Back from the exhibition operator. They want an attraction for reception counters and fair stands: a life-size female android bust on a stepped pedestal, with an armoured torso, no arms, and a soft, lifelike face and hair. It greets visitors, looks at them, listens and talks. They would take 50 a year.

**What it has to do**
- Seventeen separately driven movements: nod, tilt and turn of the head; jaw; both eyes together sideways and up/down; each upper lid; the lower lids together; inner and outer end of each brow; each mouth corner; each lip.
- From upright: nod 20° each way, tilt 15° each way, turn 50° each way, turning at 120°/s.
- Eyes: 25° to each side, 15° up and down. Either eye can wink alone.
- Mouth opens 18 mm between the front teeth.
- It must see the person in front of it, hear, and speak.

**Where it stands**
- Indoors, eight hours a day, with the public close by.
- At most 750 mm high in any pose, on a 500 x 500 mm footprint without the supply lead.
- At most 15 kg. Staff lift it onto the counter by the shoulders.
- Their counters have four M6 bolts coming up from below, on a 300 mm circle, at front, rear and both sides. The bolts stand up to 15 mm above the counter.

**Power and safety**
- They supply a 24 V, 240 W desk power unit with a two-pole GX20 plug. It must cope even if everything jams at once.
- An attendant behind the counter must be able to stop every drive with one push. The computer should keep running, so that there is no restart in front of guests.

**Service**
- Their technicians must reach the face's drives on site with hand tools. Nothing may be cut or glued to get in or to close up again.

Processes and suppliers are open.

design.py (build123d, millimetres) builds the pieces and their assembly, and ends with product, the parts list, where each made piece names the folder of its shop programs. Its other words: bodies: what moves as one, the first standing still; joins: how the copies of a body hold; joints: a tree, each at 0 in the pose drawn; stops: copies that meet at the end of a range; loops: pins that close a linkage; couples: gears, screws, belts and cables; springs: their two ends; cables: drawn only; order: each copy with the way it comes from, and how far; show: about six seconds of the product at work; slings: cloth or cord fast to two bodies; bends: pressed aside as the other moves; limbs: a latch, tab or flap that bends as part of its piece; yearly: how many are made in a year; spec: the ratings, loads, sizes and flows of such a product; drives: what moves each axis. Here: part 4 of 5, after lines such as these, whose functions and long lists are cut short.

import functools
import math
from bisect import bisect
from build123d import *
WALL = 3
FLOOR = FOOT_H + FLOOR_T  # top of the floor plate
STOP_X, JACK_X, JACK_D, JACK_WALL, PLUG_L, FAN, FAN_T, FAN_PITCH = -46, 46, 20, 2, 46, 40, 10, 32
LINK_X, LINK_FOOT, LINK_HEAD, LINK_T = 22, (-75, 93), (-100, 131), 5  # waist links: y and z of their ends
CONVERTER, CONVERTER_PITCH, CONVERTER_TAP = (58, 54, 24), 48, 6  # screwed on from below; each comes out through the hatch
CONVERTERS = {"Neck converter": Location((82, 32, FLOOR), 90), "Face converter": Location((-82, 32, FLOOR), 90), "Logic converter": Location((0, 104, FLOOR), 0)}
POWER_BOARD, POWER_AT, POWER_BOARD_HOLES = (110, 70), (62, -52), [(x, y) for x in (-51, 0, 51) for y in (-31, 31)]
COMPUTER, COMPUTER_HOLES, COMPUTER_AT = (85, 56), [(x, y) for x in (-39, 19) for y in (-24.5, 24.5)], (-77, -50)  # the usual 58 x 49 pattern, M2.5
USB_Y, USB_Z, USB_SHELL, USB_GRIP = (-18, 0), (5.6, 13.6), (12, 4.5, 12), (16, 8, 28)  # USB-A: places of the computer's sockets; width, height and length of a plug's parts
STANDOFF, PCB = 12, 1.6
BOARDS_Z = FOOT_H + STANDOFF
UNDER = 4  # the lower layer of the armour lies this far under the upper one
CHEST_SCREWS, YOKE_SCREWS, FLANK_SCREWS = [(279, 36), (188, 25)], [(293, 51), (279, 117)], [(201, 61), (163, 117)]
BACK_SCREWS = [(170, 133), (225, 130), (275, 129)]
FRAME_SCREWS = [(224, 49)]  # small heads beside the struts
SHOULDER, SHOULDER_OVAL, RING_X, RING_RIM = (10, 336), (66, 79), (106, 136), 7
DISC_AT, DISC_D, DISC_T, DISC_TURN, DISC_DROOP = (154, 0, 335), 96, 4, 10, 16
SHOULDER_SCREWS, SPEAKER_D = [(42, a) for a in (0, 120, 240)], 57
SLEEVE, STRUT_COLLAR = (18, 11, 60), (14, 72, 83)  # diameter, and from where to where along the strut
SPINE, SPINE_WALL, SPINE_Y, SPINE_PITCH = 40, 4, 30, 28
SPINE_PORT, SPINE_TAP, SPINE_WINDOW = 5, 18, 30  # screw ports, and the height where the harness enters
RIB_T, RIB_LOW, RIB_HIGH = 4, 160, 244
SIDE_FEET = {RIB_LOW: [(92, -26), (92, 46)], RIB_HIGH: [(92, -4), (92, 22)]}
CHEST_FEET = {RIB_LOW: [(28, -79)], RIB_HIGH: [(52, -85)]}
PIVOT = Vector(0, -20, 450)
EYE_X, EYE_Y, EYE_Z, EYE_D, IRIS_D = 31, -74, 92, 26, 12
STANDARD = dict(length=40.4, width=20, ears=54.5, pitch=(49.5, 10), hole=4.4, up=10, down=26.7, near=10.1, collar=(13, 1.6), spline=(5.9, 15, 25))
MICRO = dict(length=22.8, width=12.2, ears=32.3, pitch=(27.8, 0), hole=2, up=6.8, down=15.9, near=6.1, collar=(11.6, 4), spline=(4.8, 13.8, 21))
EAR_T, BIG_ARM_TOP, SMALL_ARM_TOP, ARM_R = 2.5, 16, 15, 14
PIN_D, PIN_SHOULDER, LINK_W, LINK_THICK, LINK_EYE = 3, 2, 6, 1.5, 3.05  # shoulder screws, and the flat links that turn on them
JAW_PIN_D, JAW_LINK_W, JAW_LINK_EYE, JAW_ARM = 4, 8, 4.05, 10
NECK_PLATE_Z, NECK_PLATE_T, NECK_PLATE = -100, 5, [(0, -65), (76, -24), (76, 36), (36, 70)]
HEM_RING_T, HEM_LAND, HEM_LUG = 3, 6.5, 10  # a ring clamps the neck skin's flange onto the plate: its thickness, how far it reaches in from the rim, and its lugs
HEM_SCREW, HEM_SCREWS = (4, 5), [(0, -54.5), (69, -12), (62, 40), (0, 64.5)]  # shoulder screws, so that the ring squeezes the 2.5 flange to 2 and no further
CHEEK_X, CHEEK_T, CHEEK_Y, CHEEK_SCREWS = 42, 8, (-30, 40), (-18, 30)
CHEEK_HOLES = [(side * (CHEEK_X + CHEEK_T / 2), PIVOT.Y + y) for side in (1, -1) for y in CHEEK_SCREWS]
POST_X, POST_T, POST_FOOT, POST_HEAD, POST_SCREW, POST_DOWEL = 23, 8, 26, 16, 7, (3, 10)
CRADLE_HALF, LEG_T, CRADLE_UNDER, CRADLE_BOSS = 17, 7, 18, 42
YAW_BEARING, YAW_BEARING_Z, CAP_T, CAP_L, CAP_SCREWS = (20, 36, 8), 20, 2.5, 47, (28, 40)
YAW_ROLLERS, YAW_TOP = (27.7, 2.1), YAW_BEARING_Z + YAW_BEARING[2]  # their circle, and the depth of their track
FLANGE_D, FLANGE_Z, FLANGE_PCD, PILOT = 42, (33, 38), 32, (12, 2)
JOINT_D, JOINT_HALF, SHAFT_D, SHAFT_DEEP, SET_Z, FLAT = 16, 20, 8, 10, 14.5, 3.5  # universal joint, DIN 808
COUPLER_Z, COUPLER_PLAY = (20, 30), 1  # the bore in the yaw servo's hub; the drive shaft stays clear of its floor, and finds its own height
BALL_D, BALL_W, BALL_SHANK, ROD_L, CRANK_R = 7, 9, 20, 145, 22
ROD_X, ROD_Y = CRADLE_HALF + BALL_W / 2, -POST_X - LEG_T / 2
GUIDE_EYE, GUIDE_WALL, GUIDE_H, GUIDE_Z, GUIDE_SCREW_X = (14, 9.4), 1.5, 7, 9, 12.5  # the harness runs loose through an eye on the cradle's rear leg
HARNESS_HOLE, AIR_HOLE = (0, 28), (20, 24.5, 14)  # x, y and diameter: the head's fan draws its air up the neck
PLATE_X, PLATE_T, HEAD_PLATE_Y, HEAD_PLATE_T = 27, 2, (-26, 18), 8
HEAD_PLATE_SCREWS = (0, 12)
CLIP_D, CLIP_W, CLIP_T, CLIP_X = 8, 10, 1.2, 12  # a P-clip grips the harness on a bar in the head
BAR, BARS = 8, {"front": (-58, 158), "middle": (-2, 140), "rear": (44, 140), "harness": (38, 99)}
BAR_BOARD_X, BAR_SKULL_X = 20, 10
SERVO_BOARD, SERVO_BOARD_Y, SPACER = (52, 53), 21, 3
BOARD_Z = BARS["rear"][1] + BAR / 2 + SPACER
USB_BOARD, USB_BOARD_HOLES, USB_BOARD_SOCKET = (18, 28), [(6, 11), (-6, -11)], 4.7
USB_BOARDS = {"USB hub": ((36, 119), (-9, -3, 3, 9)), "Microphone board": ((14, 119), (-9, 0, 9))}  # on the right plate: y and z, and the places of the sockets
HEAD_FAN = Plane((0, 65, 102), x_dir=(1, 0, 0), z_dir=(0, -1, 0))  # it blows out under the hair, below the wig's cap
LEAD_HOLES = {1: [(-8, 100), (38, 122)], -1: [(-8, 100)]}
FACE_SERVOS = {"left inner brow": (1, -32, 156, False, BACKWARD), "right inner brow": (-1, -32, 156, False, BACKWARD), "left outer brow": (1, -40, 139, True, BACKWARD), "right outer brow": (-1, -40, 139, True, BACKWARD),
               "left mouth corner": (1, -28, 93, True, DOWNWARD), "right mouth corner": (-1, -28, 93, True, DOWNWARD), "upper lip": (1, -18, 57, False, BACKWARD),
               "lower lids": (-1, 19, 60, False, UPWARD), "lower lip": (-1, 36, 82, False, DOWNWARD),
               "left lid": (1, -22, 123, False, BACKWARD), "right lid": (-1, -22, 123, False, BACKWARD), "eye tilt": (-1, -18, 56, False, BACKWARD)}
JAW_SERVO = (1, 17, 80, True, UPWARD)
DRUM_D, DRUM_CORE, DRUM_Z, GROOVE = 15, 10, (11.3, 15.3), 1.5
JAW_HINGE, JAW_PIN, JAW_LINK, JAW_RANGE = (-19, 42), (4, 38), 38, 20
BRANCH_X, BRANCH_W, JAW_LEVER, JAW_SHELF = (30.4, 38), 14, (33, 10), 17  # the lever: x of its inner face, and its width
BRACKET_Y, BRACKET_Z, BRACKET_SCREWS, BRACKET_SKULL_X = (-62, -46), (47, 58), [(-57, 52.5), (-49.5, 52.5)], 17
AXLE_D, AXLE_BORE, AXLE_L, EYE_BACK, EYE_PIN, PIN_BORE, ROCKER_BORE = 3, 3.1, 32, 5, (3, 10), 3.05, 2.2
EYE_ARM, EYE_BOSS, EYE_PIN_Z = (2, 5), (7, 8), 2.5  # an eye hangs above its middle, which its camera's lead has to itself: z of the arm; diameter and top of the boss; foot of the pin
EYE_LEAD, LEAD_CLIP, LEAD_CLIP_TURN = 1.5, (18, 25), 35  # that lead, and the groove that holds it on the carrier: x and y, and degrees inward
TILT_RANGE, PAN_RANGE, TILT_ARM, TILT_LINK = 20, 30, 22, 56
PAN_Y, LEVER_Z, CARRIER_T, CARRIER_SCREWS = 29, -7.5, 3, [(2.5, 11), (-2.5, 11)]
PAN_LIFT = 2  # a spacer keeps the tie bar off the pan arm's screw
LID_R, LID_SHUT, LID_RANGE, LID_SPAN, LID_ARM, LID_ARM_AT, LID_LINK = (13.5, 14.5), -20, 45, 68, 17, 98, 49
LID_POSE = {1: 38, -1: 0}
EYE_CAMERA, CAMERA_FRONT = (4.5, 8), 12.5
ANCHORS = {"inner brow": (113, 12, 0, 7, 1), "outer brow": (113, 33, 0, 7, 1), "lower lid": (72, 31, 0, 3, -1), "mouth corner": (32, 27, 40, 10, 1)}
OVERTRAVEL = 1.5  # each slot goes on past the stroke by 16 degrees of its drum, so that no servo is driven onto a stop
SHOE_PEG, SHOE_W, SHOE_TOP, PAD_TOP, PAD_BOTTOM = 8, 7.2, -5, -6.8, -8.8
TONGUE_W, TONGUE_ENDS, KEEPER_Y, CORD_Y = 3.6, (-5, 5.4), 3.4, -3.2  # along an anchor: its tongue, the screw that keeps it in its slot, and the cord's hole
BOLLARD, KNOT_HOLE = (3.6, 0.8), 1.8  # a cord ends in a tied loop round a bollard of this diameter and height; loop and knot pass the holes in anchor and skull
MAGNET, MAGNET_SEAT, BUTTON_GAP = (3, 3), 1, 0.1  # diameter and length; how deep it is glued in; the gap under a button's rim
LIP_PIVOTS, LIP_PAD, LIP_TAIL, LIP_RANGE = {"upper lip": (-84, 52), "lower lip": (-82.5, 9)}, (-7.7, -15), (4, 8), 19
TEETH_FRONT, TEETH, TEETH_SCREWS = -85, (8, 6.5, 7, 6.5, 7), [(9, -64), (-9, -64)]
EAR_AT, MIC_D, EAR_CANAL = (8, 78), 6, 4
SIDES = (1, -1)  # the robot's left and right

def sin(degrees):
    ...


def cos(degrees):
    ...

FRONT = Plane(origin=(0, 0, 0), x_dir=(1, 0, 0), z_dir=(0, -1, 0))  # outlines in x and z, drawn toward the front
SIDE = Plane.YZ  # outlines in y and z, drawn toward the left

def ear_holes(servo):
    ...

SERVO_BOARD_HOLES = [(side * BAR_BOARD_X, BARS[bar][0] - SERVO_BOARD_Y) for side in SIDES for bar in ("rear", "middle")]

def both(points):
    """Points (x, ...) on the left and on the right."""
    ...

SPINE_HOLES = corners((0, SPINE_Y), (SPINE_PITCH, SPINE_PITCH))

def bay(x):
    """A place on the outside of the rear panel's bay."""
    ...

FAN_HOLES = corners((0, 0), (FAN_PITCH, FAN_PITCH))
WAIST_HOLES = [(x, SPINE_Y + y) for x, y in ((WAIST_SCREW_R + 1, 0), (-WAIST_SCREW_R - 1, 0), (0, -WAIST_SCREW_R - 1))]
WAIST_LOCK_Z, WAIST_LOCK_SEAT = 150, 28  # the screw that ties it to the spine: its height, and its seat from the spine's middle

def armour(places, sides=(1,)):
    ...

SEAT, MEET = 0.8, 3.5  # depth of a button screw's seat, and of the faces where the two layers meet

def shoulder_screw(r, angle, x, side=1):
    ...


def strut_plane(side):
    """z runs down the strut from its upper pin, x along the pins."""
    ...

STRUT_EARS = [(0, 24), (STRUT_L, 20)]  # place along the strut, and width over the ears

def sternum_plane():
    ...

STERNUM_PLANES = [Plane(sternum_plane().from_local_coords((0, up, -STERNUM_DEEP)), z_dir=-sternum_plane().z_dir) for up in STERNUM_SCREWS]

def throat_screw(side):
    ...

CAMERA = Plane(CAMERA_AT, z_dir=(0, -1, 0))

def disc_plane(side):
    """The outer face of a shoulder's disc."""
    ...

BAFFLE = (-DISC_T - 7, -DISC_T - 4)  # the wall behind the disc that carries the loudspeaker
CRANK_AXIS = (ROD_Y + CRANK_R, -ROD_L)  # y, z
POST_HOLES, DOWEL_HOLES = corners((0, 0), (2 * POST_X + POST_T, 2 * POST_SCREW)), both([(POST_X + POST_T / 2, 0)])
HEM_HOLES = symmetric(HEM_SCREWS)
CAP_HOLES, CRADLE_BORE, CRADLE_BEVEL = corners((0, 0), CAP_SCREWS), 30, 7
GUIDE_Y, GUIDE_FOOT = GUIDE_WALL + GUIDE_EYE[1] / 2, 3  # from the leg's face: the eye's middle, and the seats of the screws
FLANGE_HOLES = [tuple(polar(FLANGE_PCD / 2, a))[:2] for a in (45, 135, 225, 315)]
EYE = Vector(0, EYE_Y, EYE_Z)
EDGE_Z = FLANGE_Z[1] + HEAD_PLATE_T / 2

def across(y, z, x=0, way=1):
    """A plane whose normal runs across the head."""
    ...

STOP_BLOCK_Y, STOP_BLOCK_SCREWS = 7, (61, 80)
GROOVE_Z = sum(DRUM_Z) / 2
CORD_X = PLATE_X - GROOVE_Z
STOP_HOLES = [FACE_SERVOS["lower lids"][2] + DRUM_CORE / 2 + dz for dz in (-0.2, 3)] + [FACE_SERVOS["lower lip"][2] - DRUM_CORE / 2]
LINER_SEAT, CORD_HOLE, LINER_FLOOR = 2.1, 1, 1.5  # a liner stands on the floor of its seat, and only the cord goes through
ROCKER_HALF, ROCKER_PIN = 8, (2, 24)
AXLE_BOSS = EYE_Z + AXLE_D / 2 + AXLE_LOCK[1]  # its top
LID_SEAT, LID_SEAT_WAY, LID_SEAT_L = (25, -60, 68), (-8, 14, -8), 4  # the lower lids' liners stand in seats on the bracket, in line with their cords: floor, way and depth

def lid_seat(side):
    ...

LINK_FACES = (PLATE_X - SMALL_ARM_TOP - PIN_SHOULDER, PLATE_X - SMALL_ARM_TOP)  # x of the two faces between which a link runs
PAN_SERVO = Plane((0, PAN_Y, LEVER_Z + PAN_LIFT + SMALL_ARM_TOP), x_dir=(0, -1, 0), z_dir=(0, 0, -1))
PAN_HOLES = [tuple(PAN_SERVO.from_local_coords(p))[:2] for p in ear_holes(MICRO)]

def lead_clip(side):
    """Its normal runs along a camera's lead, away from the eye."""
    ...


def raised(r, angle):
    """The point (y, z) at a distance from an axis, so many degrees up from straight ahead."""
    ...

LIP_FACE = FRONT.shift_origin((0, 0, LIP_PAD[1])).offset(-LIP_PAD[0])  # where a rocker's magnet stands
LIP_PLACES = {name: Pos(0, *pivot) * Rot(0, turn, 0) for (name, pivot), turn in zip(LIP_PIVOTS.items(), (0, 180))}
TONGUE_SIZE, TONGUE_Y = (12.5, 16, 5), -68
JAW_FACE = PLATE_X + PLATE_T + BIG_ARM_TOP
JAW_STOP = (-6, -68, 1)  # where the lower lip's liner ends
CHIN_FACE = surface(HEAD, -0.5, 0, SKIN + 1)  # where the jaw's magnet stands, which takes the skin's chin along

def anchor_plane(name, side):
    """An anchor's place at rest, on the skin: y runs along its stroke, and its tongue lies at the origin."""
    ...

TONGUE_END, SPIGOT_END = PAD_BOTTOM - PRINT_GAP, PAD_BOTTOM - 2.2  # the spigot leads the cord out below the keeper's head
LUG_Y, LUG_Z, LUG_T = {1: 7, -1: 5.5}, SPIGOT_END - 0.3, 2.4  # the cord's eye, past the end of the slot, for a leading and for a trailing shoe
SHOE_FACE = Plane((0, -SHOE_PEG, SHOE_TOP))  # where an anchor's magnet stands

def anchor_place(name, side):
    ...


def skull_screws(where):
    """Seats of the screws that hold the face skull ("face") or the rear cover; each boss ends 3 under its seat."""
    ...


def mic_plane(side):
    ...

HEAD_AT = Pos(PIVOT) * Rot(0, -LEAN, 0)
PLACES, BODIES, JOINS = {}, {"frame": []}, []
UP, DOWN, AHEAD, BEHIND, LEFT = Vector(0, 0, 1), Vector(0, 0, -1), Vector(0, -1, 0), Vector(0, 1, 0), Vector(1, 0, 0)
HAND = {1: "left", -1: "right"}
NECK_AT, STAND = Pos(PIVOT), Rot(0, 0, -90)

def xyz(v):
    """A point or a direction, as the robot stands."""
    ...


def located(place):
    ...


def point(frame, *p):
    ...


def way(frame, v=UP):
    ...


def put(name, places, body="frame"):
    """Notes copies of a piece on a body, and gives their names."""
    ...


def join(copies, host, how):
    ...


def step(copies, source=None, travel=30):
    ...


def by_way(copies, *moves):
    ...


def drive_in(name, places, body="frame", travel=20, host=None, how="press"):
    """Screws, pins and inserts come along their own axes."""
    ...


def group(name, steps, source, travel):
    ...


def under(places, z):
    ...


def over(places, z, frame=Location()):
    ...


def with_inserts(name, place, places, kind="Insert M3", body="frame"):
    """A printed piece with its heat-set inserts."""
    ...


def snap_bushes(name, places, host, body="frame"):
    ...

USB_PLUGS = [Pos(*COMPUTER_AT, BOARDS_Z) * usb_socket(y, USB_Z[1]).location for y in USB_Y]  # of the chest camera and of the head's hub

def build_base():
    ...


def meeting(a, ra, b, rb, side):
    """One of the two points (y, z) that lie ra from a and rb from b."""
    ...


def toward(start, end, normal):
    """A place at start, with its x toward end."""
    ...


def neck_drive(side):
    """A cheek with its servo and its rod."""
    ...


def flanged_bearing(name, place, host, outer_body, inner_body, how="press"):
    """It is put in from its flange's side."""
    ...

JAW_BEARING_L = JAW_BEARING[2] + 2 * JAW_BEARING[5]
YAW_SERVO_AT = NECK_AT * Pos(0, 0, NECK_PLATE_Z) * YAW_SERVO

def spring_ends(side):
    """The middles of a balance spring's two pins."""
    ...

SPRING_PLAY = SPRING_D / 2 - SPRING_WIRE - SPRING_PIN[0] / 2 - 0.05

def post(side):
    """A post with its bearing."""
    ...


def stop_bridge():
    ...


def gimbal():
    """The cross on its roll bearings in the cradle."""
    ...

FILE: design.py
def spindle():
    """On the bench, the cap is threaded on and the bearing is pressed onto the head shaft by its inner ring; the three then slip into the cradle by hand."""
    head_up, bearing = way(HEAD_AT), HEAD_AT * Pos(0, 0, YAW_BEARING_Z)
    steps = step(put("Head shaft", HEAD_AT, "head")) + step(put("Bearing cap", HEAD_AT * Pos(0, 0, YAW_TOP), "cradle"), -head_up)
    steps += step(put("Yaw bearing", bearing, "cradle") + join(put("Yaw bearing ring", bearing, "head"), "Head shaft-1", "press"), -head_up)
    return group("spindle", steps, head_up, 30) + drive_in("Button screw M3x8", over(CAP_HOLES, YAW_TOP + CAP_T, HEAD_AT), "cradle")


def harness_clip(place, body):
    return drive_in("Harness clip", [HEAD_AT * place.location], body) + drive_in("Button screw M3x8", over([(CLIP_X, 0)], 2 * CLIP_T, HEAD_AT * place.location), body)


def harness_guide():
    steps = step(put("Harness guide", GUIDE_AT, "cradle"), BEHIND, 20)
    return steps + drive_in("Button screw M3x8", [GUIDE_AT * Plane((side * GUIDE_SCREW_X, GUIDE_FOOT, 0), z_dir=BEHIND).location for side in SIDES], "cradle")


GUIDE_AT = HEAD_AT * Pos(0, POST_X + LEG_T, GUIDE_Z)
HEAD_CLIP = Plane((CLIP_X - BAR_SKULL_X, BARS["harness"][0] + BAR / 2, BARS["harness"][1]), x_dir=-LEFT, z_dir=BEHIND)


def build_neck():
    plate_z = PIVOT.Z + NECK_PLATE_Z
    steps = step(put("Neck plate", NECK_AT * Pos(0, 0, NECK_PLATE_Z - NECK_PLATE_T))) + drive_in("Post dowel", over(DOWEL_HOLES, NECK_PLATE_Z - NECK_PLATE_T, NECK_AT), host="Neck plate-1")
    steps += snap_bushes("Long snap bush", over([HARNESS_HOLE], NECK_PLATE_Z, NECK_AT), "Neck plate-1")
    steps += step(put("Neck servo", YAW_SERVO_AT) + put("Neck servo hub", YAW_SERVO_AT, "yaw shaft"), UP, 40) + drive_in("Button screw M4x8", over(ear_holes(STANDARD), EAR_T, YAW_SERVO_AT))
    steps += post(1) + post(-1) + drive_in("Cap screw M4x12", under([(x, y + PIVOT.Y) for x, y in POST_HOLES], plate_z - NECK_PLATE_T)) + stop_bridge()
    steps = group("neck plate", steps, UP, 150) + drive_in("Button screw M4x12", over(CHEEK_HOLES, plate_z)) + gimbal()
    steps += drive_in("Cap screw M3x16", [HEAD_AT * across(ROD_Y, 0, side * (CRADLE_HALF + BALL_W), side).location for side in SIDES], "cradle")
    set_screw = lambda frame, body: drive_in("Set screw", [located(frame) * Pos(0, 0, FLAT + 4)], body)
    lower, upper = NECK_AT * Rot(180, 0, 0), HEAD_AT * Rot(0, 0, 90)
    shaft = step(put("Joint yoke", lower, "yaw shaft") + put("Joint block", NECK_AT, "joint block") + put("Joint yoke", upper, "head"))
    shaft += step(put("Drive shaft", NECK_AT * Pos(0, 0, NECK_PLATE_Z + COUPLER_Z[0] + COUPLER_PLAY), "yaw shaft"), DOWN) + set_screw(lower * Pos(0, 0, SET_Z) * FRONT.location, "yaw shaft")
    steps += group("yaw shaft", shaft, UP, 120) + spindle() + set_screw(upper * Pos(0, 0, SET_Z) * FRONT.location, "head")
    steps += set_screw(YAW_SERVO_AT * Pos(0, 0, sum(COUPLER_Z) / 2) * SIDE.location, "yaw shaft")  # tightened last, once the head has been rocked both ways
    for side in SIDES:
        top, foot = spring_ends(side)
        down = (foot - top).normalized()
        steps += step(put(f"{HAND[side].title()} spring", Plane(top + down * SPRING_PLAY, x_dir=LEFT - down * down.X, z_dir=down)), BEHIND, 40)
        steps += drive_in("Spring pin", [HEAD_AT * across(-ROD_Y, 0, side * CRADLE_HALF, side).location], "cradle") + drive_in("Spring pin", [Plane((foot.X, PIVOT.Y + POST_FOOT / 2, foot.Z), z_dir=BEHIND)])
    steps += harness_guide() + step(join(put("Neck liner", NECK_AT * Pos(0, 0, NECK_PLATE_Z)), "Neck plate-1", "glue"), UP, 150)
    steps += step(join(put("Neck skin", NECK_AT), "Neck plate-1", "snap"), UP, 150)  # for service, the ring is unscrewed and the skin is rolled up
    return steps + step(put("Hem ring", NECK_AT * Pos(0, 0, NECK_PLATE_Z + HEM_SCREW[1] - HEM_RING_T)), UP, 150) + drive_in("Hem screw", over(HEM_HOLES, NECK_PLATE_Z, NECK_AT))


def strut(side):
    place = strut_plane(side).location
    steps = step(put("Strut rod", place))
    for name, (_, start, _), source in (("Strut sleeve", SLEEVE, DOWN), ("Strut collar", STRUT_COLLAR, UP)):
        steps += step(join(put(name, place * Pos(0, 0, start)), f"Strut rod-{len(PLACES['Strut rod'])}", "glue"), way(place, source), 70)
    steps = group(f"{HAND[side]} strut", steps, way(place, AHEAD), 30)
    for (along, wide), name in zip(STRUT_EARS, ("Long strut pin", "Short strut pin")):
        steps += drive_in(name, [place * Pos(0, 0, along) * across(0, 0, side * -wide / 2, side).location], travel=40, host="Chest frame-1", how="glue")
    return steps


def shoulder(side):
    """A side panel with its ring, its cap, the loudspeaker and the disc."""
    hand, disc, out = HAND[side].title(), disc_plane(side), LEFT * side
    screws = lambda x: [shoulder_screw(*p, x, side) for p in SHOULDER_SCREWS]
    behind = lambda z: Plane(disc.offset(z).origin, z_dir=-disc.z_dir)
    cap = with_inserts(f"{hand} cap", Location(), screws(RING_X[0] + WALL))
    cap += group(f"{HAND[side]} disc", with_inserts("Shoulder disc", disc, [behind(-DISC_T)], "Short insert M3"), disc.z_dir, 20) + drive_in("Button screw M3x8", [behind(BAFFLE[0] + 2)])
    cap += by_way(join(put("Loudspeaker", disc.offset(BAFFLE[0])), f"{hand} cap-1", "glue"), disc.z_dir * -4, out * -60)
    steps = with_inserts(f"{hand} side panel", Location(), [p.offset(-MEET) for p in armour(YOKE_SCREWS + FLANK_SCREWS + BACK_SCREWS, [side])], "Insert M5")
    steps += step(put("Shoulder ring", across(*SHOULDER, side * RING_X[0], side)), out, 50) + group(f"{HAND[side]} cap", cap, out, 60) + drive_in("Button screw M3x12", screws(RING_X[0] - 4))
    return group(f"{HAND[side]} shoulder", steps, out, 100)


def shelf_screws(feet):
    return drive_in("Cap screw M4x8", [place for z in feet for place in over(both(feet[z]), z + RIB_T + 4)])


def button_screws(planes):
    return drive_in("Button screw M5x10", [p.offset(-SEAT) for p in planes])


def build_torso():
    steps = group("waist", with_inserts("Waist housing", Location(), over(WAIST_HOLES, RIB_LOW)), UP, 170)
    steps += drive_in("Button screw M4x12", [Plane((0, SPINE_Y + WAIST_LOCK_SEAT, WAIST_LOCK_Z), z_dir=BEHIND)])
    steps += step(put("Lower rib", Pos(0, 0, RIB_LOW)), UP, 100) + drive_in("Button screw M3x10", over(WAIST_HOLES, RIB_LOW + RIB_T))
    rib = step(put("Upper rib", Pos(0, 0, RIB_HIGH))) + snap_bushes("Snap bush", over([(0, SPINE_Y)], RIB_HIGH + RIB_T), "Upper rib-1")
    rib += neck_drive(1) + neck_drive(-1) + drive_in("Cap screw M4x12", under(CHEEK_HOLES, RIB_HIGH))
    steps += group("upper rib", rib, UP, 30) + drive_in("Button screw M6x20", over(SPINE_HOLES, RIB_HIGH + RIB_T), travel=30)
    frame = with_inserts("Chest frame", Location(), [p.offset(-MEET) for p in armour(CHEST_SCREWS, SIDES)], "Insert M5")
    trim = [p.offset(-UNDER - SEAT) for p in armour(FRAME_SCREWS, SIDES)]
    frame += drive_in("Short insert M3", trim, host="Chest frame-1") + drive_in("Button screw M3x6", trim) + strut(1) + strut(-1)
    steps += group("chest frame", frame, AHEAD, 120) + shelf_screws(CHEST_FEET) + build_neck()
    steps += shoulder(1) + shoulder(-1) + shelf_screws(SIDE_FEET)
    for side in SIDES:
        hand = HAND[side].title()
        steps += step(put(f"{hand} yoke", Location()), LEFT * side, 180) + step(put(f"{hand} flank", Location()), Vector(12 * side, -5, -4).normalized(), 80) + button_screws(armour(YOKE_SCREWS + FLANK_SCREWS, [side]))
    steps += step(put("Back shell", Location()), BEHIND, 100) + button_screws(armour(BACK_SCREWS, SIDES))
    throat, links = [throat_screw(side) for side in SIDES], [across(*LINK_HEAD, side * LINK_X, side) for side in SIDES]
    chest = with_inserts("Chest shell", Location(), [p.offset(-MEET) for p in throat], "Insert M5")
    chest += group("sternum", with_inserts("Sternum plate", Location(), STERNUM_PLANES + links, "Short insert M3"), sternum_plane().z_dir, 30) + drive_in("Button screw M3x12", [p.offset(8) for p in STERNUM_PLANES])
    chest += step(join(put("Chest camera", CAMERA.offset(-2)), "Chest shell-1", "glue"), AHEAD) + step(put("Throat plate", Location()), AHEAD, 50) + button_screws(throat)
    steps += group("chest", chest, AHEAD, 100) + button_screws(armour(CHEST_SCREWS, SIDES))
    for side in SIDES:
        steps += by_way(put("Waist link", toward((side * LINK_X, *LINK_FOOT), (side * LINK_X, *LINK_HEAD), LEFT * side)), LEFT * 4 * side, AHEAD * 60)
    return steps + drive_in("Button screw M3x10", [across(*end, side * (LINK_X + LINK_T), side) for side in SIDES for end in (LINK_FOOT, LINK_HEAD)], travel=90)


EYES_AT = HEAD_AT * Pos(EYE)
HEAD_LEFT, HEAD_UP = way(HEAD_AT, LEFT), way(HEAD_AT)
LID_ANGLE = {side: LID_SHUT + LID_POSE[side] for side in SIDES}
SERVO_OF = {}  # for each drive in the head: its servo's case and output


def servo_plane(servo):
    side, y, z, outward, (dy, dz) = servo
    return Plane((side * (PLATE_X + PLATE_T * outward), y, z), x_dir=(0, -dy, -dz), z_dir=(side if outward else -side, 0, 0))


def lid_pin(side):
    y, z = raised(LID_ARM, LID_ARM_AT + LID_ANGLE[side])
    return EYE_Y + y, EYE_Z + z


def linkage(servo, pin, length, turn):
    """The axis of a servo, the pin on its arm and the pin at the link's far end: (y, z) each."""
    return servo[1:3], meeting(servo[1:3], JAW_ARM if servo is JAW_SERVO else ARM_R, pin, length, turn), pin


LINKAGES = {"left lid": linkage(FACE_SERVOS["left lid"], lid_pin(1), LID_LINK, 1), "right lid": linkage(FACE_SERVOS["right lid"], lid_pin(-1), LID_LINK, 1),
            "eye tilt": linkage(FACE_SERVOS["eye tilt"], (EYE_Y, EYE_Z - TILT_ARM), TILT_LINK, -1), "jaw": linkage(JAW_SERVO, JAW_PIN, JAW_LINK, -1)}
LINK_PLAY = (PIN_SHOULDER - LINK_THICK) / 2


def plate_servo(name, servo):
    """A servo on a side plate, with its drum, or with its arm and link."""
    plane, big = servo_plane(servo), servo is JAW_SERVO
    place, kind, top = HEAD_AT * plane.location, STANDARD if big else MICRO, BIG_ARM_TOP if big else SMALL_ARM_TOP
    case = put("Jaw servo" if big else "Face servo", place, "head")
    if name in LINKAGES:
        _, near, far = LINKAGES[name]
        x = plane.offset(top).origin.X
        output = put("Jaw servo arm" if big else "Face servo arm", HEAD_AT * toward(plane.origin, (plane.origin.X, *near), plane.z_dir), f"{name} arm")
        link = put({"jaw": "Jaw link", "eye tilt": "Tilt link"}.get(name, "Lid link"), HEAD_AT * toward((x, *near), (x, *far), plane.z_dir) * Pos(0, 0, LINK_PLAY), f"{name} link")
        rest = step(link, way(place), 10) + drive_in("Jaw link screw" if big else "Link screw", [HEAD_AT * Plane((x, *near), z_dir=plane.z_dir).location], f"{name} arm", 10)
    else:
        output = put("Face servo spline", place, f"{name} drum")
        rest = step(join(put("Drum", place, f"{name} drum"), output[0], "press"), way(place), 10) + drive_in("Cap screw M2x6", [place * Pos(0, 0, DRUM_Z[1])], f"{name} drum", 10)
    SERVO_OF[name] = case + output
    fixed = step(case + output, way(place), 40) + drive_in("Button screw M4x10" if big else "Cap screw M2x5", over(ear_holes(kind), EAR_T, place), "head", 10)
    if big:
        fixed += drive_in("Lock nut M4", [place * p.location for p in under(ear_holes(kind), -PLATE_T)], "head", 30)
    return fixed, rest


def usb_board(name):
    return HEAD_AT * across(*USB_BOARDS[name][0], SPACER - PLATE_X).location


def plate_group(side):
    servos = [plate_servo(name, servo) for name, servo in {"jaw": JAW_SERVO, **FACE_SERVOS}.items() if servo[0] == side]
    steps = step(put(f"{HAND[side].title()} plate", HEAD_AT * across(0, 0, side * (PLATE_X + PLATE_T / 2) - PLATE_T / 2).location, "head"))
    steps += snap_bushes("Small snap bush", [HEAD_AT * across(*p, side * (PLATE_X + PLATE_T), side).location for p in LEAD_HOLES[side]], f"{HAND[side].title()} plate-1", "head")
    steps += [s for stage in (0, 1) for servo in servos for s in servo[stage]]
    if side < 0:
        steps += step(put("Liner block", HEAD_AT, "head"), HEAD_LEFT, 30) + plate_screws("Tapping screw", [(STOP_BLOCK_Y, z) for z in STOP_BLOCK_SCREWS], [side])
        for name in USB_BOARDS:
            board = usb_board(name)
            steps += drive_in("Spacer", over(USB_BOARD_HOLES, -SPACER, board), "head") + drive_in(name, [board], "head") + drive_in("Cap screw M2.5x8", over(USB_BOARD_HOLES, PCB, board), "head")
    return group(f"{HAND[side]} plate", steps, HEAD_LEFT * side, 70)


def plate_screws(name, places, sides=SIDES):
    return drive_in(name, [HEAD_AT * across(*p, side * (PLATE_X + PLATE_T), side).location for side in sides for p in places], "head", 12)


def pin_across(name, length, place, body, host):
    return drive_in(name, [HEAD_AT * across(*place, -length / 2).location], body, 40, host, "glue")


BUTTON_SEATS = []  # for each magnet: its copy, the face that it stands on, and its body


def magnet(face, host, body):
    steps = drive_in("Magnet", [face * Pos(0, 0, -MAGNET_SEAT)], body, 10, host, "glue")
    BUTTON_SEATS.append((steps[0]["put"][0], face, body))
    return steps


def lip_rocker(name):
    place = HEAD_AT * LIP_PLACES[name]
    rocker = put("Lip rocker", place, name)
    return step(rocker) + magnet(place * LIP_FACE.location, rocker[0], name)


def eye_unit():
    steps = with_inserts("Eye bracket", HEAD_AT, [HEAD_AT * p.offset(-WALL).location for p in skull_screws("face")[1::2]], body="head")
    lock = HEAD_AT * Pos(0, EYE_Y, AXLE_BOSS)
    steps += drive_in("Insert M2", [lock], "head", 12, "Eye bracket-1") + step(put("Tilt fork", EYES_AT, "eye carrier"), BEHIND)
    steps += drive_in("Eye axle", [HEAD_AT * across(EYE_Y, EYE_Z, -AXLE_L / 2).location], "head", 40) + drive_in("Small set screw", [lock], "head", 10)
    for side in SIDES:
        hand, lid = HAND[side], EYES_AT * Rot(-LID_ANGLE[side], 0, 0)
        cover = put(f"{hand.title()} lid", lid, f"{hand} lid")
        steps += group(f"{hand} lid", step(cover) + step(join(put("Lashes", lid * Pos(side * EYE_X, 0, 0), f"{hand} lid"), cover[0], "glue"), way(lid, DOWN), 10), HEAD_LEFT * side, 40)
    servo = EYES_AT * PAN_SERVO.location
    SERVO_OF["eye pan"] = put("Face servo", servo, "eye carrier") + put("Face servo arm", servo * Rot(0, 0, 180), "eye pan arm")
    eyes = step(put("Eye carrier", EYES_AT, "eye carrier")) + step(SERVO_OF["eye pan"], HEAD_UP, 40) + drive_in("Small tapping screw", over(PAN_HOLES, PAN_SERVO.origin.Z, EYES_AT), "eye carrier", 20)
    for side in SIDES:
        body, middle = f"{HAND[side]} eye", EYES_AT * Pos(side * EYE_X, 0, 0)
        ball = put("Eyeball", middle, body)
        eye = step(ball) + step(join(put("Iris", middle, body), ball[0], "glue"), AHEAD, 10) + step(join(put("Eye camera", middle * FRONT.offset(CAMERA_FRONT).location, body), ball[0], "glue"), BEHIND, 30)
        eyes += group(body, eye, AHEAD, 30) + drive_in("Eye pin", [middle * Pos(0, 0, EYE_PIN_Z)], body, 30, ball[0], "glue")
    eyes += step(put("Link spacer", EYES_AT * Pos(0, ARM_R + PAN_Y, LEVER_Z), "eye pan arm"), -HEAD_UP, 10) + step(put("Tie bar", EYES_AT * Pos(0, ARM_R, LEVER_Z - LINK_PLAY - LINK_THICK), "tie bar"), -HEAD_UP, 10)
    for name, body, x, y, z in (("Forming link screw", "left eye", EYE_X, ARM_R, 0), ("Forming link screw", "right eye", -EYE_X, ARM_R, 0), ("Long link screw", "eye pan arm", 0, ARM_R + PAN_Y, PAN_LIFT)):
        eyes += drive_in(name, [EYES_AT * under([(x, y)], LEVER_Z + z)[0].location], body, 10)
    steps += group("eyes", eyes, BEHIND, 50) + drive_in("Tapping screw", over(CARRIER_SCREWS, CARRIER_T / 2, EYES_AT), "eye carrier", 12)
    steps += step(put("Upper teeth", HEAD_AT, "head"), -HEAD_UP, 15) + drive_in("Tapping screw", [HEAD_AT * p.location for p in under(TEETH_SCREWS, BRACKET_Z[0] - 3)], "head")
    steps += group("upper lip", lip_rocker("upper lip"), AHEAD, 20) + pin_across("Lip pin", ROCKER_PIN[1], LIP_PIVOTS["upper lip"], "head", "Eye bracket-1")
    return group("eye unit", steps, AHEAD, 90)


def jaw_unit():
    steps = with_inserts("Jaw", HEAD_AT, [HEAD_AT * across(*JAW_PIN, JAW_FACE).location], body="jaw") + magnet(HEAD_AT * CHIN_FACE.location, "Jaw-1", "jaw")
    for side in SIDES:
        steps += flanged_bearing("Small bearing", HEAD_AT * across(*JAW_HINGE, side * (PLATE_X + PLATE_T), side).location, "Jaw-1", "jaw", "head", "glue")
    steps += group("lower lip", lip_rocker("lower lip"), HEAD_UP, 30) + pin_across("Lip pin", ROCKER_PIN[1], LIP_PIVOTS["lower lip"], "jaw", "Jaw-1")
    steps += step(put("Lower teeth", HEAD_AT, "jaw"), HEAD_UP, 15) + drive_in("Tapping screw", over(TEETH_SCREWS, JAW_SHELF + 3, HEAD_AT), "jaw")
    steps += step(join(put("Tongue", HEAD_AT * Pos(0, TONGUE_Y, JAW_SHELF + 3), "jaw"), "Lower teeth-1", "glue"), HEAD_UP, 15)
    return group("jaw", steps, AHEAD, 120)


ANCHOR_OF = {}


def face_skull():
    """Each cord is knotted on its drum beforehand, and its long tail is threaded through lug and anchor while the skull is still off.
    With the skull screwed on and the servos at rest, each tail is drawn just taut from outside and tied round its bollard with a uni knot; the servo's zero takes up the rest.
    For service the loops are lifted off, each on a thread that draws it back in, and the skull comes off with nothing cut."""
    steps, keepers = step(put("Face skull", HEAD_AT, "head")), []
    for name in ANCHORS:
        for side in SIDES:
            body, place = f"{HAND[side]} {name}", HEAD_AT * anchor_place(name, side)
            ANCHOR_OF[body] = put("Anchor", place, body)[0]
            steps += step([ANCHOR_OF[body]], way(place), 15) + drive_in("Flanged screw", [place * under([(0, KEEPER_Y)], TONGUE_END)[0].location], body, 10)
            steps += magnet(place * SHOE_FACE.location, ANCHOR_OF[body], body)
            keepers += drive_in("Flanged screw", [place * Pos(0, 0, SHOE_TOP)], body, 10)
    steps += drive_in("Microphone", [HEAD_AT * mic_plane(side).location for side in SIDES], "head", 10, "Face skull-1", "glue")
    return group("face skull", steps, AHEAD, 140) + drive_in("Button screw M3x8", [HEAD_AT * p.location for p in skull_screws("face")], "head", 50) + keepers


def rear_cover():
    fan = HEAD_AT * HEAD_FAN.location
    steps = with_inserts("Rear cover", HEAD_AT, over(FAN_HOLES, 0, fan), body="head") + drive_in("Fan", [fan], "head") + drive_in("Cap screw M3x16", over(FAN_HOLES, FAN_T, fan), "head")
    return group("rear cover", steps, BEHIND, 80) + drive_in("Button screw M3x8", [HEAD_AT * p.location for p in skull_screws("rear")], "head", 50)


BUTTON_OF, CHIN = {}, []  # the button of each body; the one in the skin's chin, and the jaw's magnet that takes it along


def skin_buttons():
    """At the first fitting they are stood on their magnets, and the skin is bonded to them there, so that each lies where it belongs."""
    steps = []
    for host, face, body in BUTTON_SEATS:
        place = [face * Pos(0, 0, BUTTON_GAP)]
        if body == "jaw":
            steps += drive_in("Skin button", place, "head", 10)
            CHIN.extend([steps[-1]["put"][0], host])
        else:
            steps += drive_in("Skin button", place, body, 10, host, "magnet")
            BUTTON_OF[body] = steps[-1]["put"][0]
    return steps


def build_head():
    on_head = lambda planes: [HEAD_AT * p.location for p in planes]
    steps = step(put("Head plate", HEAD_AT, "head"), HEAD_UP) + drive_in("Button screw M4x12", over(FLANGE_HOLES, FLANGE_Z[1] + HEAD_PLATE_T, HEAD_AT), "head")
    steps += plate_group(1) + plate_group(-1) + plate_screws("Button screw M3x8", [(y, EDGE_Z) for y in HEAD_PLATE_SCREWS])
    bars = put("Frame bar", [HEAD_AT * Pos(0, *p) for p in BARS.values()], "head")
    steps += step(bars[:-1], HEAD_UP, 40) + step(bars[-1:], BEHIND) + plate_screws("Button screw M3x6", BARS.values()) + harness_clip(HEAD_CLIP, "head")
    board = HEAD_AT * Pos(0, SERVO_BOARD_Y, BOARD_Z)
    steps += drive_in("Spacer", over(SERVO_BOARD_HOLES, -SPACER, board), "head") + step(put("Servo board", board, "head"), HEAD_UP) + drive_in("Cap screw M2.5x12", over(SERVO_BOARD_HOLES, PCB, board), "head")
    steps += eye_unit() + plate_screws("Tapping screw", BRACKET_SCREWS) + jaw_unit()
    steps += drive_in("Cap screw M4x16", on_head([across(*JAW_HINGE, side * (PLATE_X + PLATE_T + JAW_BEARING_L), side) for side in SIDES]), "head")
    for name, body, x in (("left lid", "left lid", LINK_FACES[0]), ("right lid", "right lid", -LINK_FACES[0]), ("eye tilt", "eye carrier", -LINK_FACES[0]), ("jaw", "jaw", JAW_FACE)):
        steps += drive_in("Jaw link screw" if name == "jaw" else "Forming link screw", on_head([across(*LINKAGES[name][2], x, math.copysign(1, x))]), body, 8)
    steps += face_skull() + rear_cover() + skin_buttons()
    # The skin goes on from the chin upward, one button after another; its edge under the jaw is then bonded to the neck's skin with silicone adhesive.
    # For service the wig is peeled off, the bead is unhooked, and the face is pulled off its magnets and folded down like a hood: that bares the skull's screws and the bollards
    skin = put("Face skin", HEAD_AT, "head")
    for host, how in (("Face skull-1", "snap"), (CHIN[0], "glue"), ("Neck skin-1", "glue")):
        join(skin, host, how)
    steps += step(skin, AHEAD, 140)
    return steps + step(join(put("Wig", HEAD_AT, "head"), "Rear cover-1", "glue"), HEAD_UP, 350)  # only its hook-and-loop strips are stuck on, and the wig peels off them


ORDER = build_base() + build_torso() + build_head()


CABLES = []


def cable(d, finish, *stations):
    """Lays a cable through stations of (body, point); it runs straight into its first and its last one."""
    points = [p for _, p in stations]
    legs = [(b - a).normalized() for a, b in zip(points, points[1:])]
    ways = [legs[0], *[(a + b).normalized() for a, b in zip(legs, legs[1:])], legs[-1]]
    if len(points) > 3:
        ways[1], ways[-2] = legs[0], legs[-1]
    CABLES.append({"d": d, "finish": finish, "through": [[body, xyz(p), xyz(w)] for (body, p), w in zip(stations, ways)]})


def cores(finishes, first, last, *stations):
    """Thin cores in a bundle; at each end they part into a row, a terminal's pitch apart."""
    points = [p for _, p in stations]
    for k, finish in enumerate(finishes):
        share, out, bundle = k - (len(finishes) - 1) / 2, -Vector(first), []
        for before, after in zip(points[1:], points[3:-1]):
            along = (after - before).normalized()
            out = (out - along * out.dot(along)).normalized()
            bundle.append(out.rotate(Axis((0, 0, 0), along), 360 * k / len(finishes)) * 0.6)
        offsets = [Vector(first) * share] * 2 + bundle + [Vector(last) * share] * 2
        cable(1, finish, *[(body, p + offset) for (body, p), offset in zip(stations, offsets)])


def on(body, frame, *points):
    return [(body, point(frame, *p)) for p in points]


def fixed(*points):
    return on("frame", Location(), *points)


def head(*points, side=1):
    return on("head", HEAD_AT, *[(side * x, y, z) for x, y, z in points])


CORD_D, CORD, LINER_TUBE, WIRE, SIGNAL = 0.5, "white cord", "grey plastic", "black rubber", "grey rubber"
TWIN, SERVO_LEAD = ("red rubber", WIRE), ("#e08a1e rubber", "red rubber", "#5a3418 rubber")  # plus and minus; pulse, 6 V and ground
CORD_R = (DRUM_CORE + CORD_D) / 2
PULLED = {**{name: name for name in ANCHOR_OF if name in FACE_SERVOS}, "left lower lid": "lower lids", "upper lip": "upper lip", "lower lip": "lower lip"}
WINDS = {}  # the way that a drum turns to wind its cord in


def cord(joint, drum, stations, toward):
    """A Dyneema cord onto that side of its drum which looks toward a way in the head, and round the groove to the hole of its knot."""
    place = HEAD_AT * servo_plane(FACE_SERVOS[drum]).location
    middle, axis = point(place, 0, 0, GROOVE_Z), Axis((0, 0, 0), way(place))
    last = stations[-1][1] - middle
    last -= axis.direction * last.dot(axis.direction)
    angle = math.degrees(math.acos(CORD_R / last.length))
    rim, turn = max((((last.normalized() * CORD_R).rotate(axis, turn * angle), turn) for turn in SIDES), key=lambda r: r[0].dot(way(HEAD_AT, toward)))
    WINDS[joint], wrap = turn, turn * rim.get_signed_angle(way(place, LEFT), axis.direction) % 360
    count = math.ceil(wrap / 30)
    cable(CORD_D, CORD, *stations, ("head", middle + rim + (last - rim).normalized() * 3), *[(f"{drum} drum", middle + rim.rotate(axis, turn * wrap * k / count)) for k in range(count + 1)])

def from_anchor(name, side):
    """Round an anchor's bollard, down its cord hole, and through the eye in the skull; a lower lid's cord turns back over that eye's bar."""
    _, _, _, stroke, lead = ANCHORS[name]
    r, z, lug = (BOLLARD[0] + CORD_D) / 2, SHOE_TOP - BOLLARD[1] / 2, stroke + OVERTRAVEL + LUG_Y[lead]
    loop = [(r * sin(a), r * cos(a), z) for a in range(-160, 150, 50)] + [(0.4, CORD_Y + 0.4, z - 0.1), (0, CORD_Y, z - 1.5), (0, CORD_Y, SPIGOT_END + 1.5), (0, CORD_Y + lead * 0.5, SPIGOT_END), (0, CORD_Y + lead * 1.5, LUG_Z), (0, CORD_Y + lead * 2.6, LUG_Z)]
    eye = [(0, lug + 0.6, LUG_Z), (0, lug + LUG_T + 0.5, LUG_Z - 0.1)] if lead > 0 else [(0, lug + 1, LUG_Z - 0.4), (0, lug + LUG_T + 0.1, LUG_Z - 1.1), (0, lug + LUG_T + 0.2, LUG_Z - 2.8)]
    return on(f"{HAND[side]} {name}", HEAD_AT * anchor_place(name, side), *loop) + on("head", HEAD_AT * anchor_plane(name, side).location, *eye)


def from_seat(side):
    return on("head", HEAD_AT * lid_seat(side).location, (0, 0, 0), (0, 0, LID_SEAT_L))


def into_block(z):
    return head((-CORD_X, STOP_BLOCK_Y - 3, z), (-CORD_X, STOP_BLOCK_Y + 2.8 - LINER_FLOOR, z))


def out_of_block(liner):
    """A cord's way through its liner, and on through the floor of the liner's seat."""
    return liner + [("head", liner[-1][1] + way(HEAD_AT, BEHIND) * LINER_FLOOR)]


for side in SIDES:
    for name, toward_side in (("inner brow", DOWN), ("outer brow", UP), ("mouth corner", AHEAD)):
        cord(f"{HAND[side]} {name}", f"{HAND[side]} {name}", from_anchor(name, side), toward_side)
cord("upper lip", "upper lip", on("upper lip", HEAD_AT * Pos(0, *LIP_PIVOTS["upper lip"]), (ROCKER_HALF + 0.3, *LIP_TAIL)), UP)
# The lower lids and the lower lip are pulled through PTFE liners
LINERS = {"left lower lid": from_seat(1) + head((15, -48, 64), (3, -36, 62), (-4, -18, 64.5), (-10, -5, 65)) + into_block(STOP_HOLES[0]),
          "right lower lid": from_seat(-1) + head((-21, -46, 64.5), (-20.5, -30, 66), (-20, -12, 66), (-15, -2, 68)) + into_block(STOP_HOLES[1]),
          "lower lip": on("jaw", HEAD_AT, (JAW_STOP[0], JAW_STOP[1] - 2 + LINER_FLOOR, JAW_STOP[2]), (JAW_STOP[0], JAW_STOP[1] + 5, JAW_STOP[2]), (-6, -55.5, 5), (-6, -51, 14), (-6, -47, 28)) + head((-5, -37, 46), (-2, -24, 70), (-10, -6, 76.5)) + into_block(STOP_HOLES[2])}
for side in SIDES:
    joint = f"{HAND[side]} lower lid"
    cord(joint, "lower lids", from_anchor("lower lid", side) + on("head", HEAD_AT * lid_seat(side).location, (0, 0, -LINER_FLOOR - 1)) + out_of_block(LINERS[joint]), UP)
    cable(1.9, LINER_TUBE, *LINERS[joint])
cord("lower lip", "lower lip", on("lower lip", HEAD_AT * Pos(0, *LIP_PIVOTS["lower lip"]), (JAW_STOP[0], LIP_TAIL[0] + 2, -LIP_TAIL[1])) + on("jaw", HEAD_AT, (JAW_STOP[0], JAW_STOP[1] - 3, JAW_STOP[2])) + out_of_block(LINERS["lower lip"]), DOWN)
cable(1.9, LINER_TUBE, *LINERS["lower lip"])

# Servo board: x and y of its plugs, from its middle
HEADER_X, HEADER_PITCH, PLUG_TOP = 14, 5, 8
HEADERS = {1: ("eye pan", "left outer brow", "left inner brow", "left lid", "upper lip", "left mouth corner", "jaw"),
           -1: ("right outer brow", "right inner brow", "right lid", "eye tilt", "right mouth corner", "lower lids", "lower lip")}
HEAD_PLUGS = {"power": (0, 20), "signal": (0, 10), "fan": (-7, -21)}
# The way of each servo's lead, from the output's end of its case, on the left side
LEAD_WAYS = {"inner brow": [(39, -38, 156), (39, -40, 156), (39, -43, 160.5), (39, -38, 164.5), (38, -14, 164.5)],
             "lid": [(39, -28, 123), (39, -30, 123), (39, -33, 118.5), (39, -28, 114.5), (39, -6, 114.5), (38, 4, 122), (38, 8, 134)],
             "upper lip": [(39, -24, 57), (39, -26, 57), (39, -29, 61.5), (39, -24, 65.5), (38, -5, 66), (36, 3, 74), (35, 3.5, 110), (34, 7, 128)],
             "eye tilt": [(39, -24, 56), (39, -26, 56), (39, -29, 60.5), (39, -24, 64.5), (38, -2, 65), (36, 9, 75), (35, 10, 100), (35, 18, 128)],
             "lower lids": [(39, 19, 54), (39, 19, 52), (43, 19, 49), (46, 19, 54), (46, 19, 77), (36, 28, 110)], "lower lip": [(39, 36, 88), (39, 36, 90), (40, 36, 100), (40, 36, 112)],
             "mouth corner": [(19, -28, 99), (19, -28, 102), (20, -19, 107), (23, -10, 101), (28, -8, 100), (37, -3, 103), (43, 17, 122)],
             "outer brow": [(18, -46, 139), (18, -48, 139), (18, -51, 143.5), (18, -46, 147.3), (18, -24, 147.3), (18, -11, 150), (18, -6, 162)],
             "jaw": [(9, 17, 70), (9, 17, 68), (9, 23, 64.5), (9, 30, 70), (10, 31, 108), (16, 34, 120), (28, 38, 122), (36, 38, 132)]}
for side, names in HEADERS.items():
    for k, name in enumerate(names):
        y, top = SERVO_BOARD_Y + (k - 3) * HEADER_PITCH, BOARD_Z + PCB + PLUG_TOP
        plug = head((HEADER_X, y, top + 2), (HEADER_X, y, top), side=side)
        if name == "eye pan":
            stations = on("eye carrier", EYES_AT * Pos(0, PAN_Y, PAN_LIFT), (0, -6, 20), (0, -8, 20), (0, -10.5, 23.5), (0, -6, 26.5), (0, 10, 26.5)) + head((0, -16, 127), (4, -20, 143), (6, -9, 160), (10, 1, 168))
        else:
            stations = head(*LEAD_WAYS[name.removeprefix(f"{HAND[side]} ")], side=side)
            stations += head((HEADER_X + 1, y - 7, top + 8), side=side) if "outer brow" in name else head((36, y, 154 + 4 * ("inner brow" in name)), (HEADER_X + 9, y, top + 10), side=side)
        cores(SERVO_LEAD, HEAD_LEFT * 1.3 * side, HEAD_LEFT * 2.5 * side, *stations, *plug)

# Power board: x and y of its plugs, from its middle
POWER_PLUGS = {"supply": (47, -18), "stop": (47, 3), "neck converter": (40, 27), "face converter": (28, 27), "logic converter": (14, 27), "12 V": (-12, 27), "6 V in": (-0.5, 16), "6 V out": (9.5, 16),
               "left neck": (-12, 4), "yaw": (-25, 4), "right neck": (-38, 4), "computer": (-48, -12), "left speaker": (-16, -28), "right speaker": (-34, -28)}
BOARD_TOP = BOARDS_Z + PCB


def from_board(plug, lift, pin=0):
    x, y = (a + b for a, b in zip(POWER_AT, POWER_PLUGS[plug]))
    return fixed((x, y + pin, BOARD_TOP + 12), (x, y + pin, BOARD_TOP + 12 + lift))


def from_computer(x, y, z):
    return fixed((COMPUTER_AT[0] + x, COMPUTER_AT[1] + y, BOARDS_Z + z), (COMPUTER_AT[0] + x, COMPUTER_AT[1] + y, BOARDS_Z + z + 4))


def into_converter(name, y, way):
    """The lead that is potted into a converter's long side."""
    return on("frame", CONVERTERS[f"{name} converter"], (y, way * (CONVERTER[1] / 2 + 3), 9), (y, way * CONVERTER[1] / 2, 9))


def up_the_spine(u, v):
    """In at the spine's window and out through the upper rib, at a place in the loom."""
    z, front, bend = FLOOR + SPINE_WINDOW + v, SPINE_Y - SPINE / 2, SPINE / 2 - 3 - v
    return fixed((u, front - 3, z), (u, front + 3, z), (u, front + 3 + bend * sin(45), z + bend * (1 - cos(45))), (u, SPINE_Y - v, z + bend), (u, SPINE_Y - v, 120), (u, SPINE_Y - v, RIB_HIGH + RIB_T + 2))


def from_usb(plug):
    return on("frame", USB_PLUGS[plug], (0, 0, USB_GRIP[2]), (0, 0, USB_GRIP[2] + 2))


def to_usb_board(name, k, lift=3):
    """Into one of its sockets."""
    return on("head", usb_board(name), *[(0, USB_BOARDS[name][1][k], PCB + USB_BOARD_SOCKET + z) for z in (lift, 0)])


def through_clip(body, clip):
    x, y, z = clip.offset(CLIP_T + CLIP_D / 2).origin
    return on(body, HEAD_AT, *[(x, y, z + dz) for dz in (-CLIP_W / 2 - 2, -CLIP_W / 2, CLIP_W / 2, CLIP_W / 2 + 2)])


# The head's harness is gripped only in the head. From there down to the spine it is free to twist, so the 60 degree turn is spread over 350 mm (170 degrees a metre).
# It runs loose through the eye on the cradle and the bush in the neck plate, in a braided sleeve: a bow behind the head's shaft takes the turn, and the loop in the chest feeds what more turn, nod and roll ask.
CHEST_LOOP = fixed((0, 42, 264), (0, 56, 272), (0, 63, 286), (0, 52, 302), (0, 20, 311), *[(0, PIVOT.Y + HARNESS_HOLE[1] + y, z) for y, z in ((1, 324), (0, 335))])
NECK_RUN = fixed(*[(0, PIVOT.Y + HARNESS_HOLE[1] + y, z) for y, z in ((0, 355), (3, 400))]) + on("cradle", GUIDE_AT, *[(0, GUIDE_Y, z) for z in (-GUIDE_H, -GUIDE_H / 2, GUIDE_H / 2, GUIDE_H)])
BOW = on("cradle", HEAD_AT, (3, 37.5, 27)) + head((15, 46, 42), (20, 51, 57), (13, 50, 73)) + through_clip("head", HEAD_CLIP)


def up_the_neck(u, v):
    """The way of one lead, at a place in the harness."""
    stations = CHEST_LOOP + NECK_RUN + BOW
    points, laid = [p for _, p in stations], []
    for k, (body, p) in enumerate(stations):
        along = (points[min(k + 1, len(points) - 1)] - points[max(k - 1, 0)]).normalized()
        beside = (LEFT - along * along.X).normalized()
        laid.append((body, p + beside * u + along.cross(beside) * v))
    return laid


def to_board(plug, pin=0, top=157):
    x, y = HEAD_PLUGS[plug]
    return head((x, SERVO_BOARD_Y + y + pin, top + 3), (x, SERVO_BOARD_Y + y + pin, top))


# Supply: 24 V 10 A from a desk power unit, at the rear GX20 socket, by 16 AWG leads to the power board's 10 A fuse. Rails:
#   24 V switched: the stop button cuts the coils of the power board's two relays. Each has a make contact for the neck converter and one for the face converter, in series with
#     the other relay's and on a 5 A fuse, and so cuts every drive; the head then sinks against the neck's skin onto a buffer. Once the button is released, the servos stay slack until
#     the computer starts them again: its pulse reaches the coils through a break contact of each relay, and a third make contact of each, in series, then holds them.
#     47 uF across the coils carries them over the change of contacts, and delays the stop by less than 0.1 s
#   12 V 10 A, neck converter: three bus servos with their own drivers and encoders, 2.7 A each at stall, each on a 3 A fuse and its own lead from the power board.
#     The converter's output ends in a Mini-Fit Jr. plug (9 A, for 8.1 at stall), which fits none of the board's 24 V sockets, all JST VH
#   6 V 15 A, face converter: through a 15 A fuse on the power board and two 14 AWG silicone cores with XT30 plugs (0.2 V lost at 15 A) to the servo board in the head.
#     Its PCA9685 pulses the jaw servo and 13 face servos, each on its own lead and on a resettable fuse that holds the rated load and trips at a stall:
#     the jaw's holds 0.75 A and trips at 1.5 (stall 2 A), a face servo's holds 0.35 A and trips at 0.75 (stall 1 A).
#     The board also feeds the head's fan, and its thermometer lets the computer rest the face above 50 degrees
#   5 V 5 A, logic converter, on a 2 A fuse and not switched: computer (3 A), the base's fan, and over USB the chest camera and the head's hub
#   5 V 1 A, on the power board: the amplifier of the two loudspeakers
# A plated mounting hole of the power board ties the supply's minus to tray, floor plate and spine through a brass standoff.
# With every servo at its rated third of stall, the robot draws 90 W; with all stalled at once, 232 W of the power unit's 240.
# The computer reaches the neck servos' bus, the amplifier and the relays' start by its lead to the power board, and the PCA9685 and the thermometer by the head's I2C lead.
# Both eye cameras and the microphone board plug into the hub. That board amplifies and digitises the microphones in the head, and shares no wire with the servos.
# All four leads of the harness end in plugs in the head, whose frame comes off the head plate without them once skull and rear cover are off.
cable(5, WIRE, *on("frame", bay(JACK_X).offset(-JACK_WALL), (0, 0, PLUG_L), (0, 0, PLUG_L + 4)), *fixed((JACK_X, 268, 42), (JACK_X, 288, 27), (37, 280, 6), (10, 258, 2.6), (-30, 250, 2.6)))
cable(5, WIRE, *on("frame", bay(JACK_X), (0, 0, -15.5), (0, 0, -36)), *fixed((56, 125, 40), (74, 70, 44), (104, -10, 53), (108, -52, 54)), *from_board("supply", 6)[::-1])
cable(3, "red rubber", *on("frame", bay(STOP_X), (0, 0, -33), (0, 0, -44)), *fixed((-30, 125, 44), (40, 85, 52), (88, 10, 57), (104, -34, 48)), *from_board("stop", 6)[::-1])
cable(4, WIRE, *from_board("neck converter", 3), *fixed((85, -14, 48), (50, -2, 43), (39, 12, 24)), *into_converter("Neck", -14, 1))
cable(4, WIRE, *from_board("12 V", 3), *fixed((44, -6, 49), (33, 26, 42), (38, 42, 24)), *into_converter("Neck", 14, 1))
cable(4, WIRE, *from_board("face converter", 10), *fixed((70, 0, 56), (36, 56, 54), (-16, 68, 46), (-37, 54, 30)), *into_converter("Face", 14, -1))
cable(4, WIRE, *from_board("logic converter", 4), *fixed((60, -4, 50), (46, 40, 46), (28, 58, 36), (15, 63, 24)), *into_converter("Logic", 14, -1))
cable(3.5, WIRE, *into_converter("Logic", -14, -1)[::-1], *fixed((-16, 63, 22), (-29, 54, 36), (-42, 20, 46), (-76, -12, 46)), *from_computer(-10, 24.5, 10)[::-1])
cores(TWIN, UP * 2, LEFT * 2.5, *on("frame", bay(0), (-FAN / 2, 0, -5), (-FAN / 2 - 2, 0, -5)), *fixed((-27, 176, 32), (-28, 150, 36), (-48, 100, 42), (-87, 0, 44), (-97, -20, 38)), *from_computer(-22, 24.5, 10)[::-1])
cable(3, SIGNAL, *from_computer(12, 24.5, 10), *fixed((-55, -32, 43), (2, -46, 44)), *from_board("computer", 4)[::-1])
for side, finish in zip(SIDES, TWIN):
    pin = -2.5 * side
    cable(3.5, finish, *into_converter("Face", -14 + pin, -1)[::-1], *fixed((-37, 10 - pin, 24), (-26, -8 + pin, 48), (10, -22 + pin, 60), (48, -33 + pin, 54)), *from_board("6 V in", 4, pin)[::-1])
    cable(3.5, finish, *from_board("6 V out", 6, pin), *fixed((57, -32 + pin, 50), (22, -23 + pin, 41), (3 + 1.8 * side, -8, 34)), *up_the_spine(1.8 * side, -5.7), *up_the_neck(1.75 * side, 0),
          *head((1.8 * side, 51, 122), (1.8 * side, 58 + side, 140), (1.8 * side, 62 + side, 157), (side, 55, 172 + side)), *to_board("power", pin, 159))
cable(CLIP_D, "black fabric", *CHEST_LOOP[-3:], *NECK_RUN, *BOW)  # the sleeve
cable(2.5, SIGNAL, *from_computer(4, 24.5, 10), *fixed((-60, -17, 42), (-14, -8, 38)), *up_the_spine(-5, -3.9), *up_the_neck(0, 2.45), *head((-2, 52, 120), (-3, 53, 136), (-5, 53, 156), (-4, 42, 172)), *to_board("signal"))
cable(2.5, SIGNAL, *from_usb(1), *fixed((4, -46, 35), (7, -32, 40), (2, -10, 39)), *up_the_spine(0, -0.8), *up_the_neck(0, -2.45), *head((0, 42, 119), (-7, 38, 127)), *to_usb_board("USB hub", 3, 2))
cable(3, WIRE, *from_board("yaw", 3), *fixed((30, -30, 44), (9, -8, 37)), *up_the_spine(5, -3.6), *fixed((9, 26, 280), (10, 22, 306), (8, 10, 323), (0, -5, 327), (0, PIVOT.Y + STANDARD["near"], 327)))
cable(2.5, SIGNAL, *from_usb(0), *fixed((5, -65, 37), (7, -48, 50), (1, -16, 46)), *up_the_spine(0, 4), *fixed((0, 8, 278), (0, -52, 310), (0, -76, 336), (0, -87, 336)))
cable(1.5, SIGNAL, *to_usb_board("USB hub", 2)[::-1], *head((-9, 30, 124), (-9, 20, 127)), *to_usb_board("Microphone board", 2))
cores(TWIN, (0, 2, 0), HEAD_LEFT * 2, *on("head", HEAD_AT * HEAD_FAN.location, (-8, FAN / 2, 5), (-8, FAN / 2 + 2, 5)), *head((-17, 60, 130), (-20, 57, 148), (-14, 44, 171), (-8, 12, 174)), *to_board("fan"))
for k, side in enumerate(SIDES):
    hand, middle = HAND[side], EYES_AT * Pos(side * EYE_X, 0, 0)
    far = PIVOT + Vector(side * (CHEEK_X + STANDARD["down"] - 5), CRANK_AXIS[0], CRANK_AXIS[1] + STANDARD["near"] - STANDARD["length"])
    cable(3, WIRE, *from_board(f"{hand} neck", 2), *fixed((18 + 12 * side, -22, 42)), *up_the_spine(side * 3.2, 0), *fixed((side * 14, 18, 274), (side * 44, 6, 281), (far.X, -2, 268), (far.X, far.Y + 11, far.Z - 14), far + DOWN * 4, far))
    magnet = [disc_plane(side).offset(BAFFLE[0] - z).origin for z in (22, 17)]
    cores(TWIN, LEFT * 2, disc_plane(side).x_dir * 10, *from_board(f"{hand} speaker", 6), *fixed((28 + 4 * side, -60, 50), (4 + side * 6, -18, 50)), *up_the_spine(side * 6.2, 1.2), *fixed((side * 30, 30, 292), (side * 70, 24, 326), (side * 104, 10, 338), *magnet))
    cable(EYE_LEAD, SIGNAL, *to_usb_board("USB hub", 1 - k)[::-1], *head((-8 + side, 29, 111 + side), (-5 + side, 8, 98), (side * 8, -16, 97)),
          *on("eye carrier", EYES_AT, (side * 11.2, 39, -1.6)), *on("eye carrier", EYES_AT * lead_clip(side).location, *[(0, 0, z) for z in (8, 5, -5, -8)]), *on(f"{hand} eye", middle, (0, -1, 0), (0, EYE_CAMERA[1] - CAMERA_FRONT, 0)))
    mic = mic_plane(1).origin.X - 2.7
    inside = head((14, -7, 102), (-2, 2, 112)) if side > 0 else head((-19, -6, 102), (-11, 4, 107))
    cores(TWIN, (0, 3.6, 0), (0, 1.25, 0), *head((mic, *EAR_AT), (mic - 3, *EAR_AT), (52, 3, 86), (40, -8, 96), (28, -8, 97.6), side=side), *inside, *to_usb_board("Microphone board", 1 - k))


def copies(name, piece):
    return [STAND * place * piece for place in PLACES[name]]
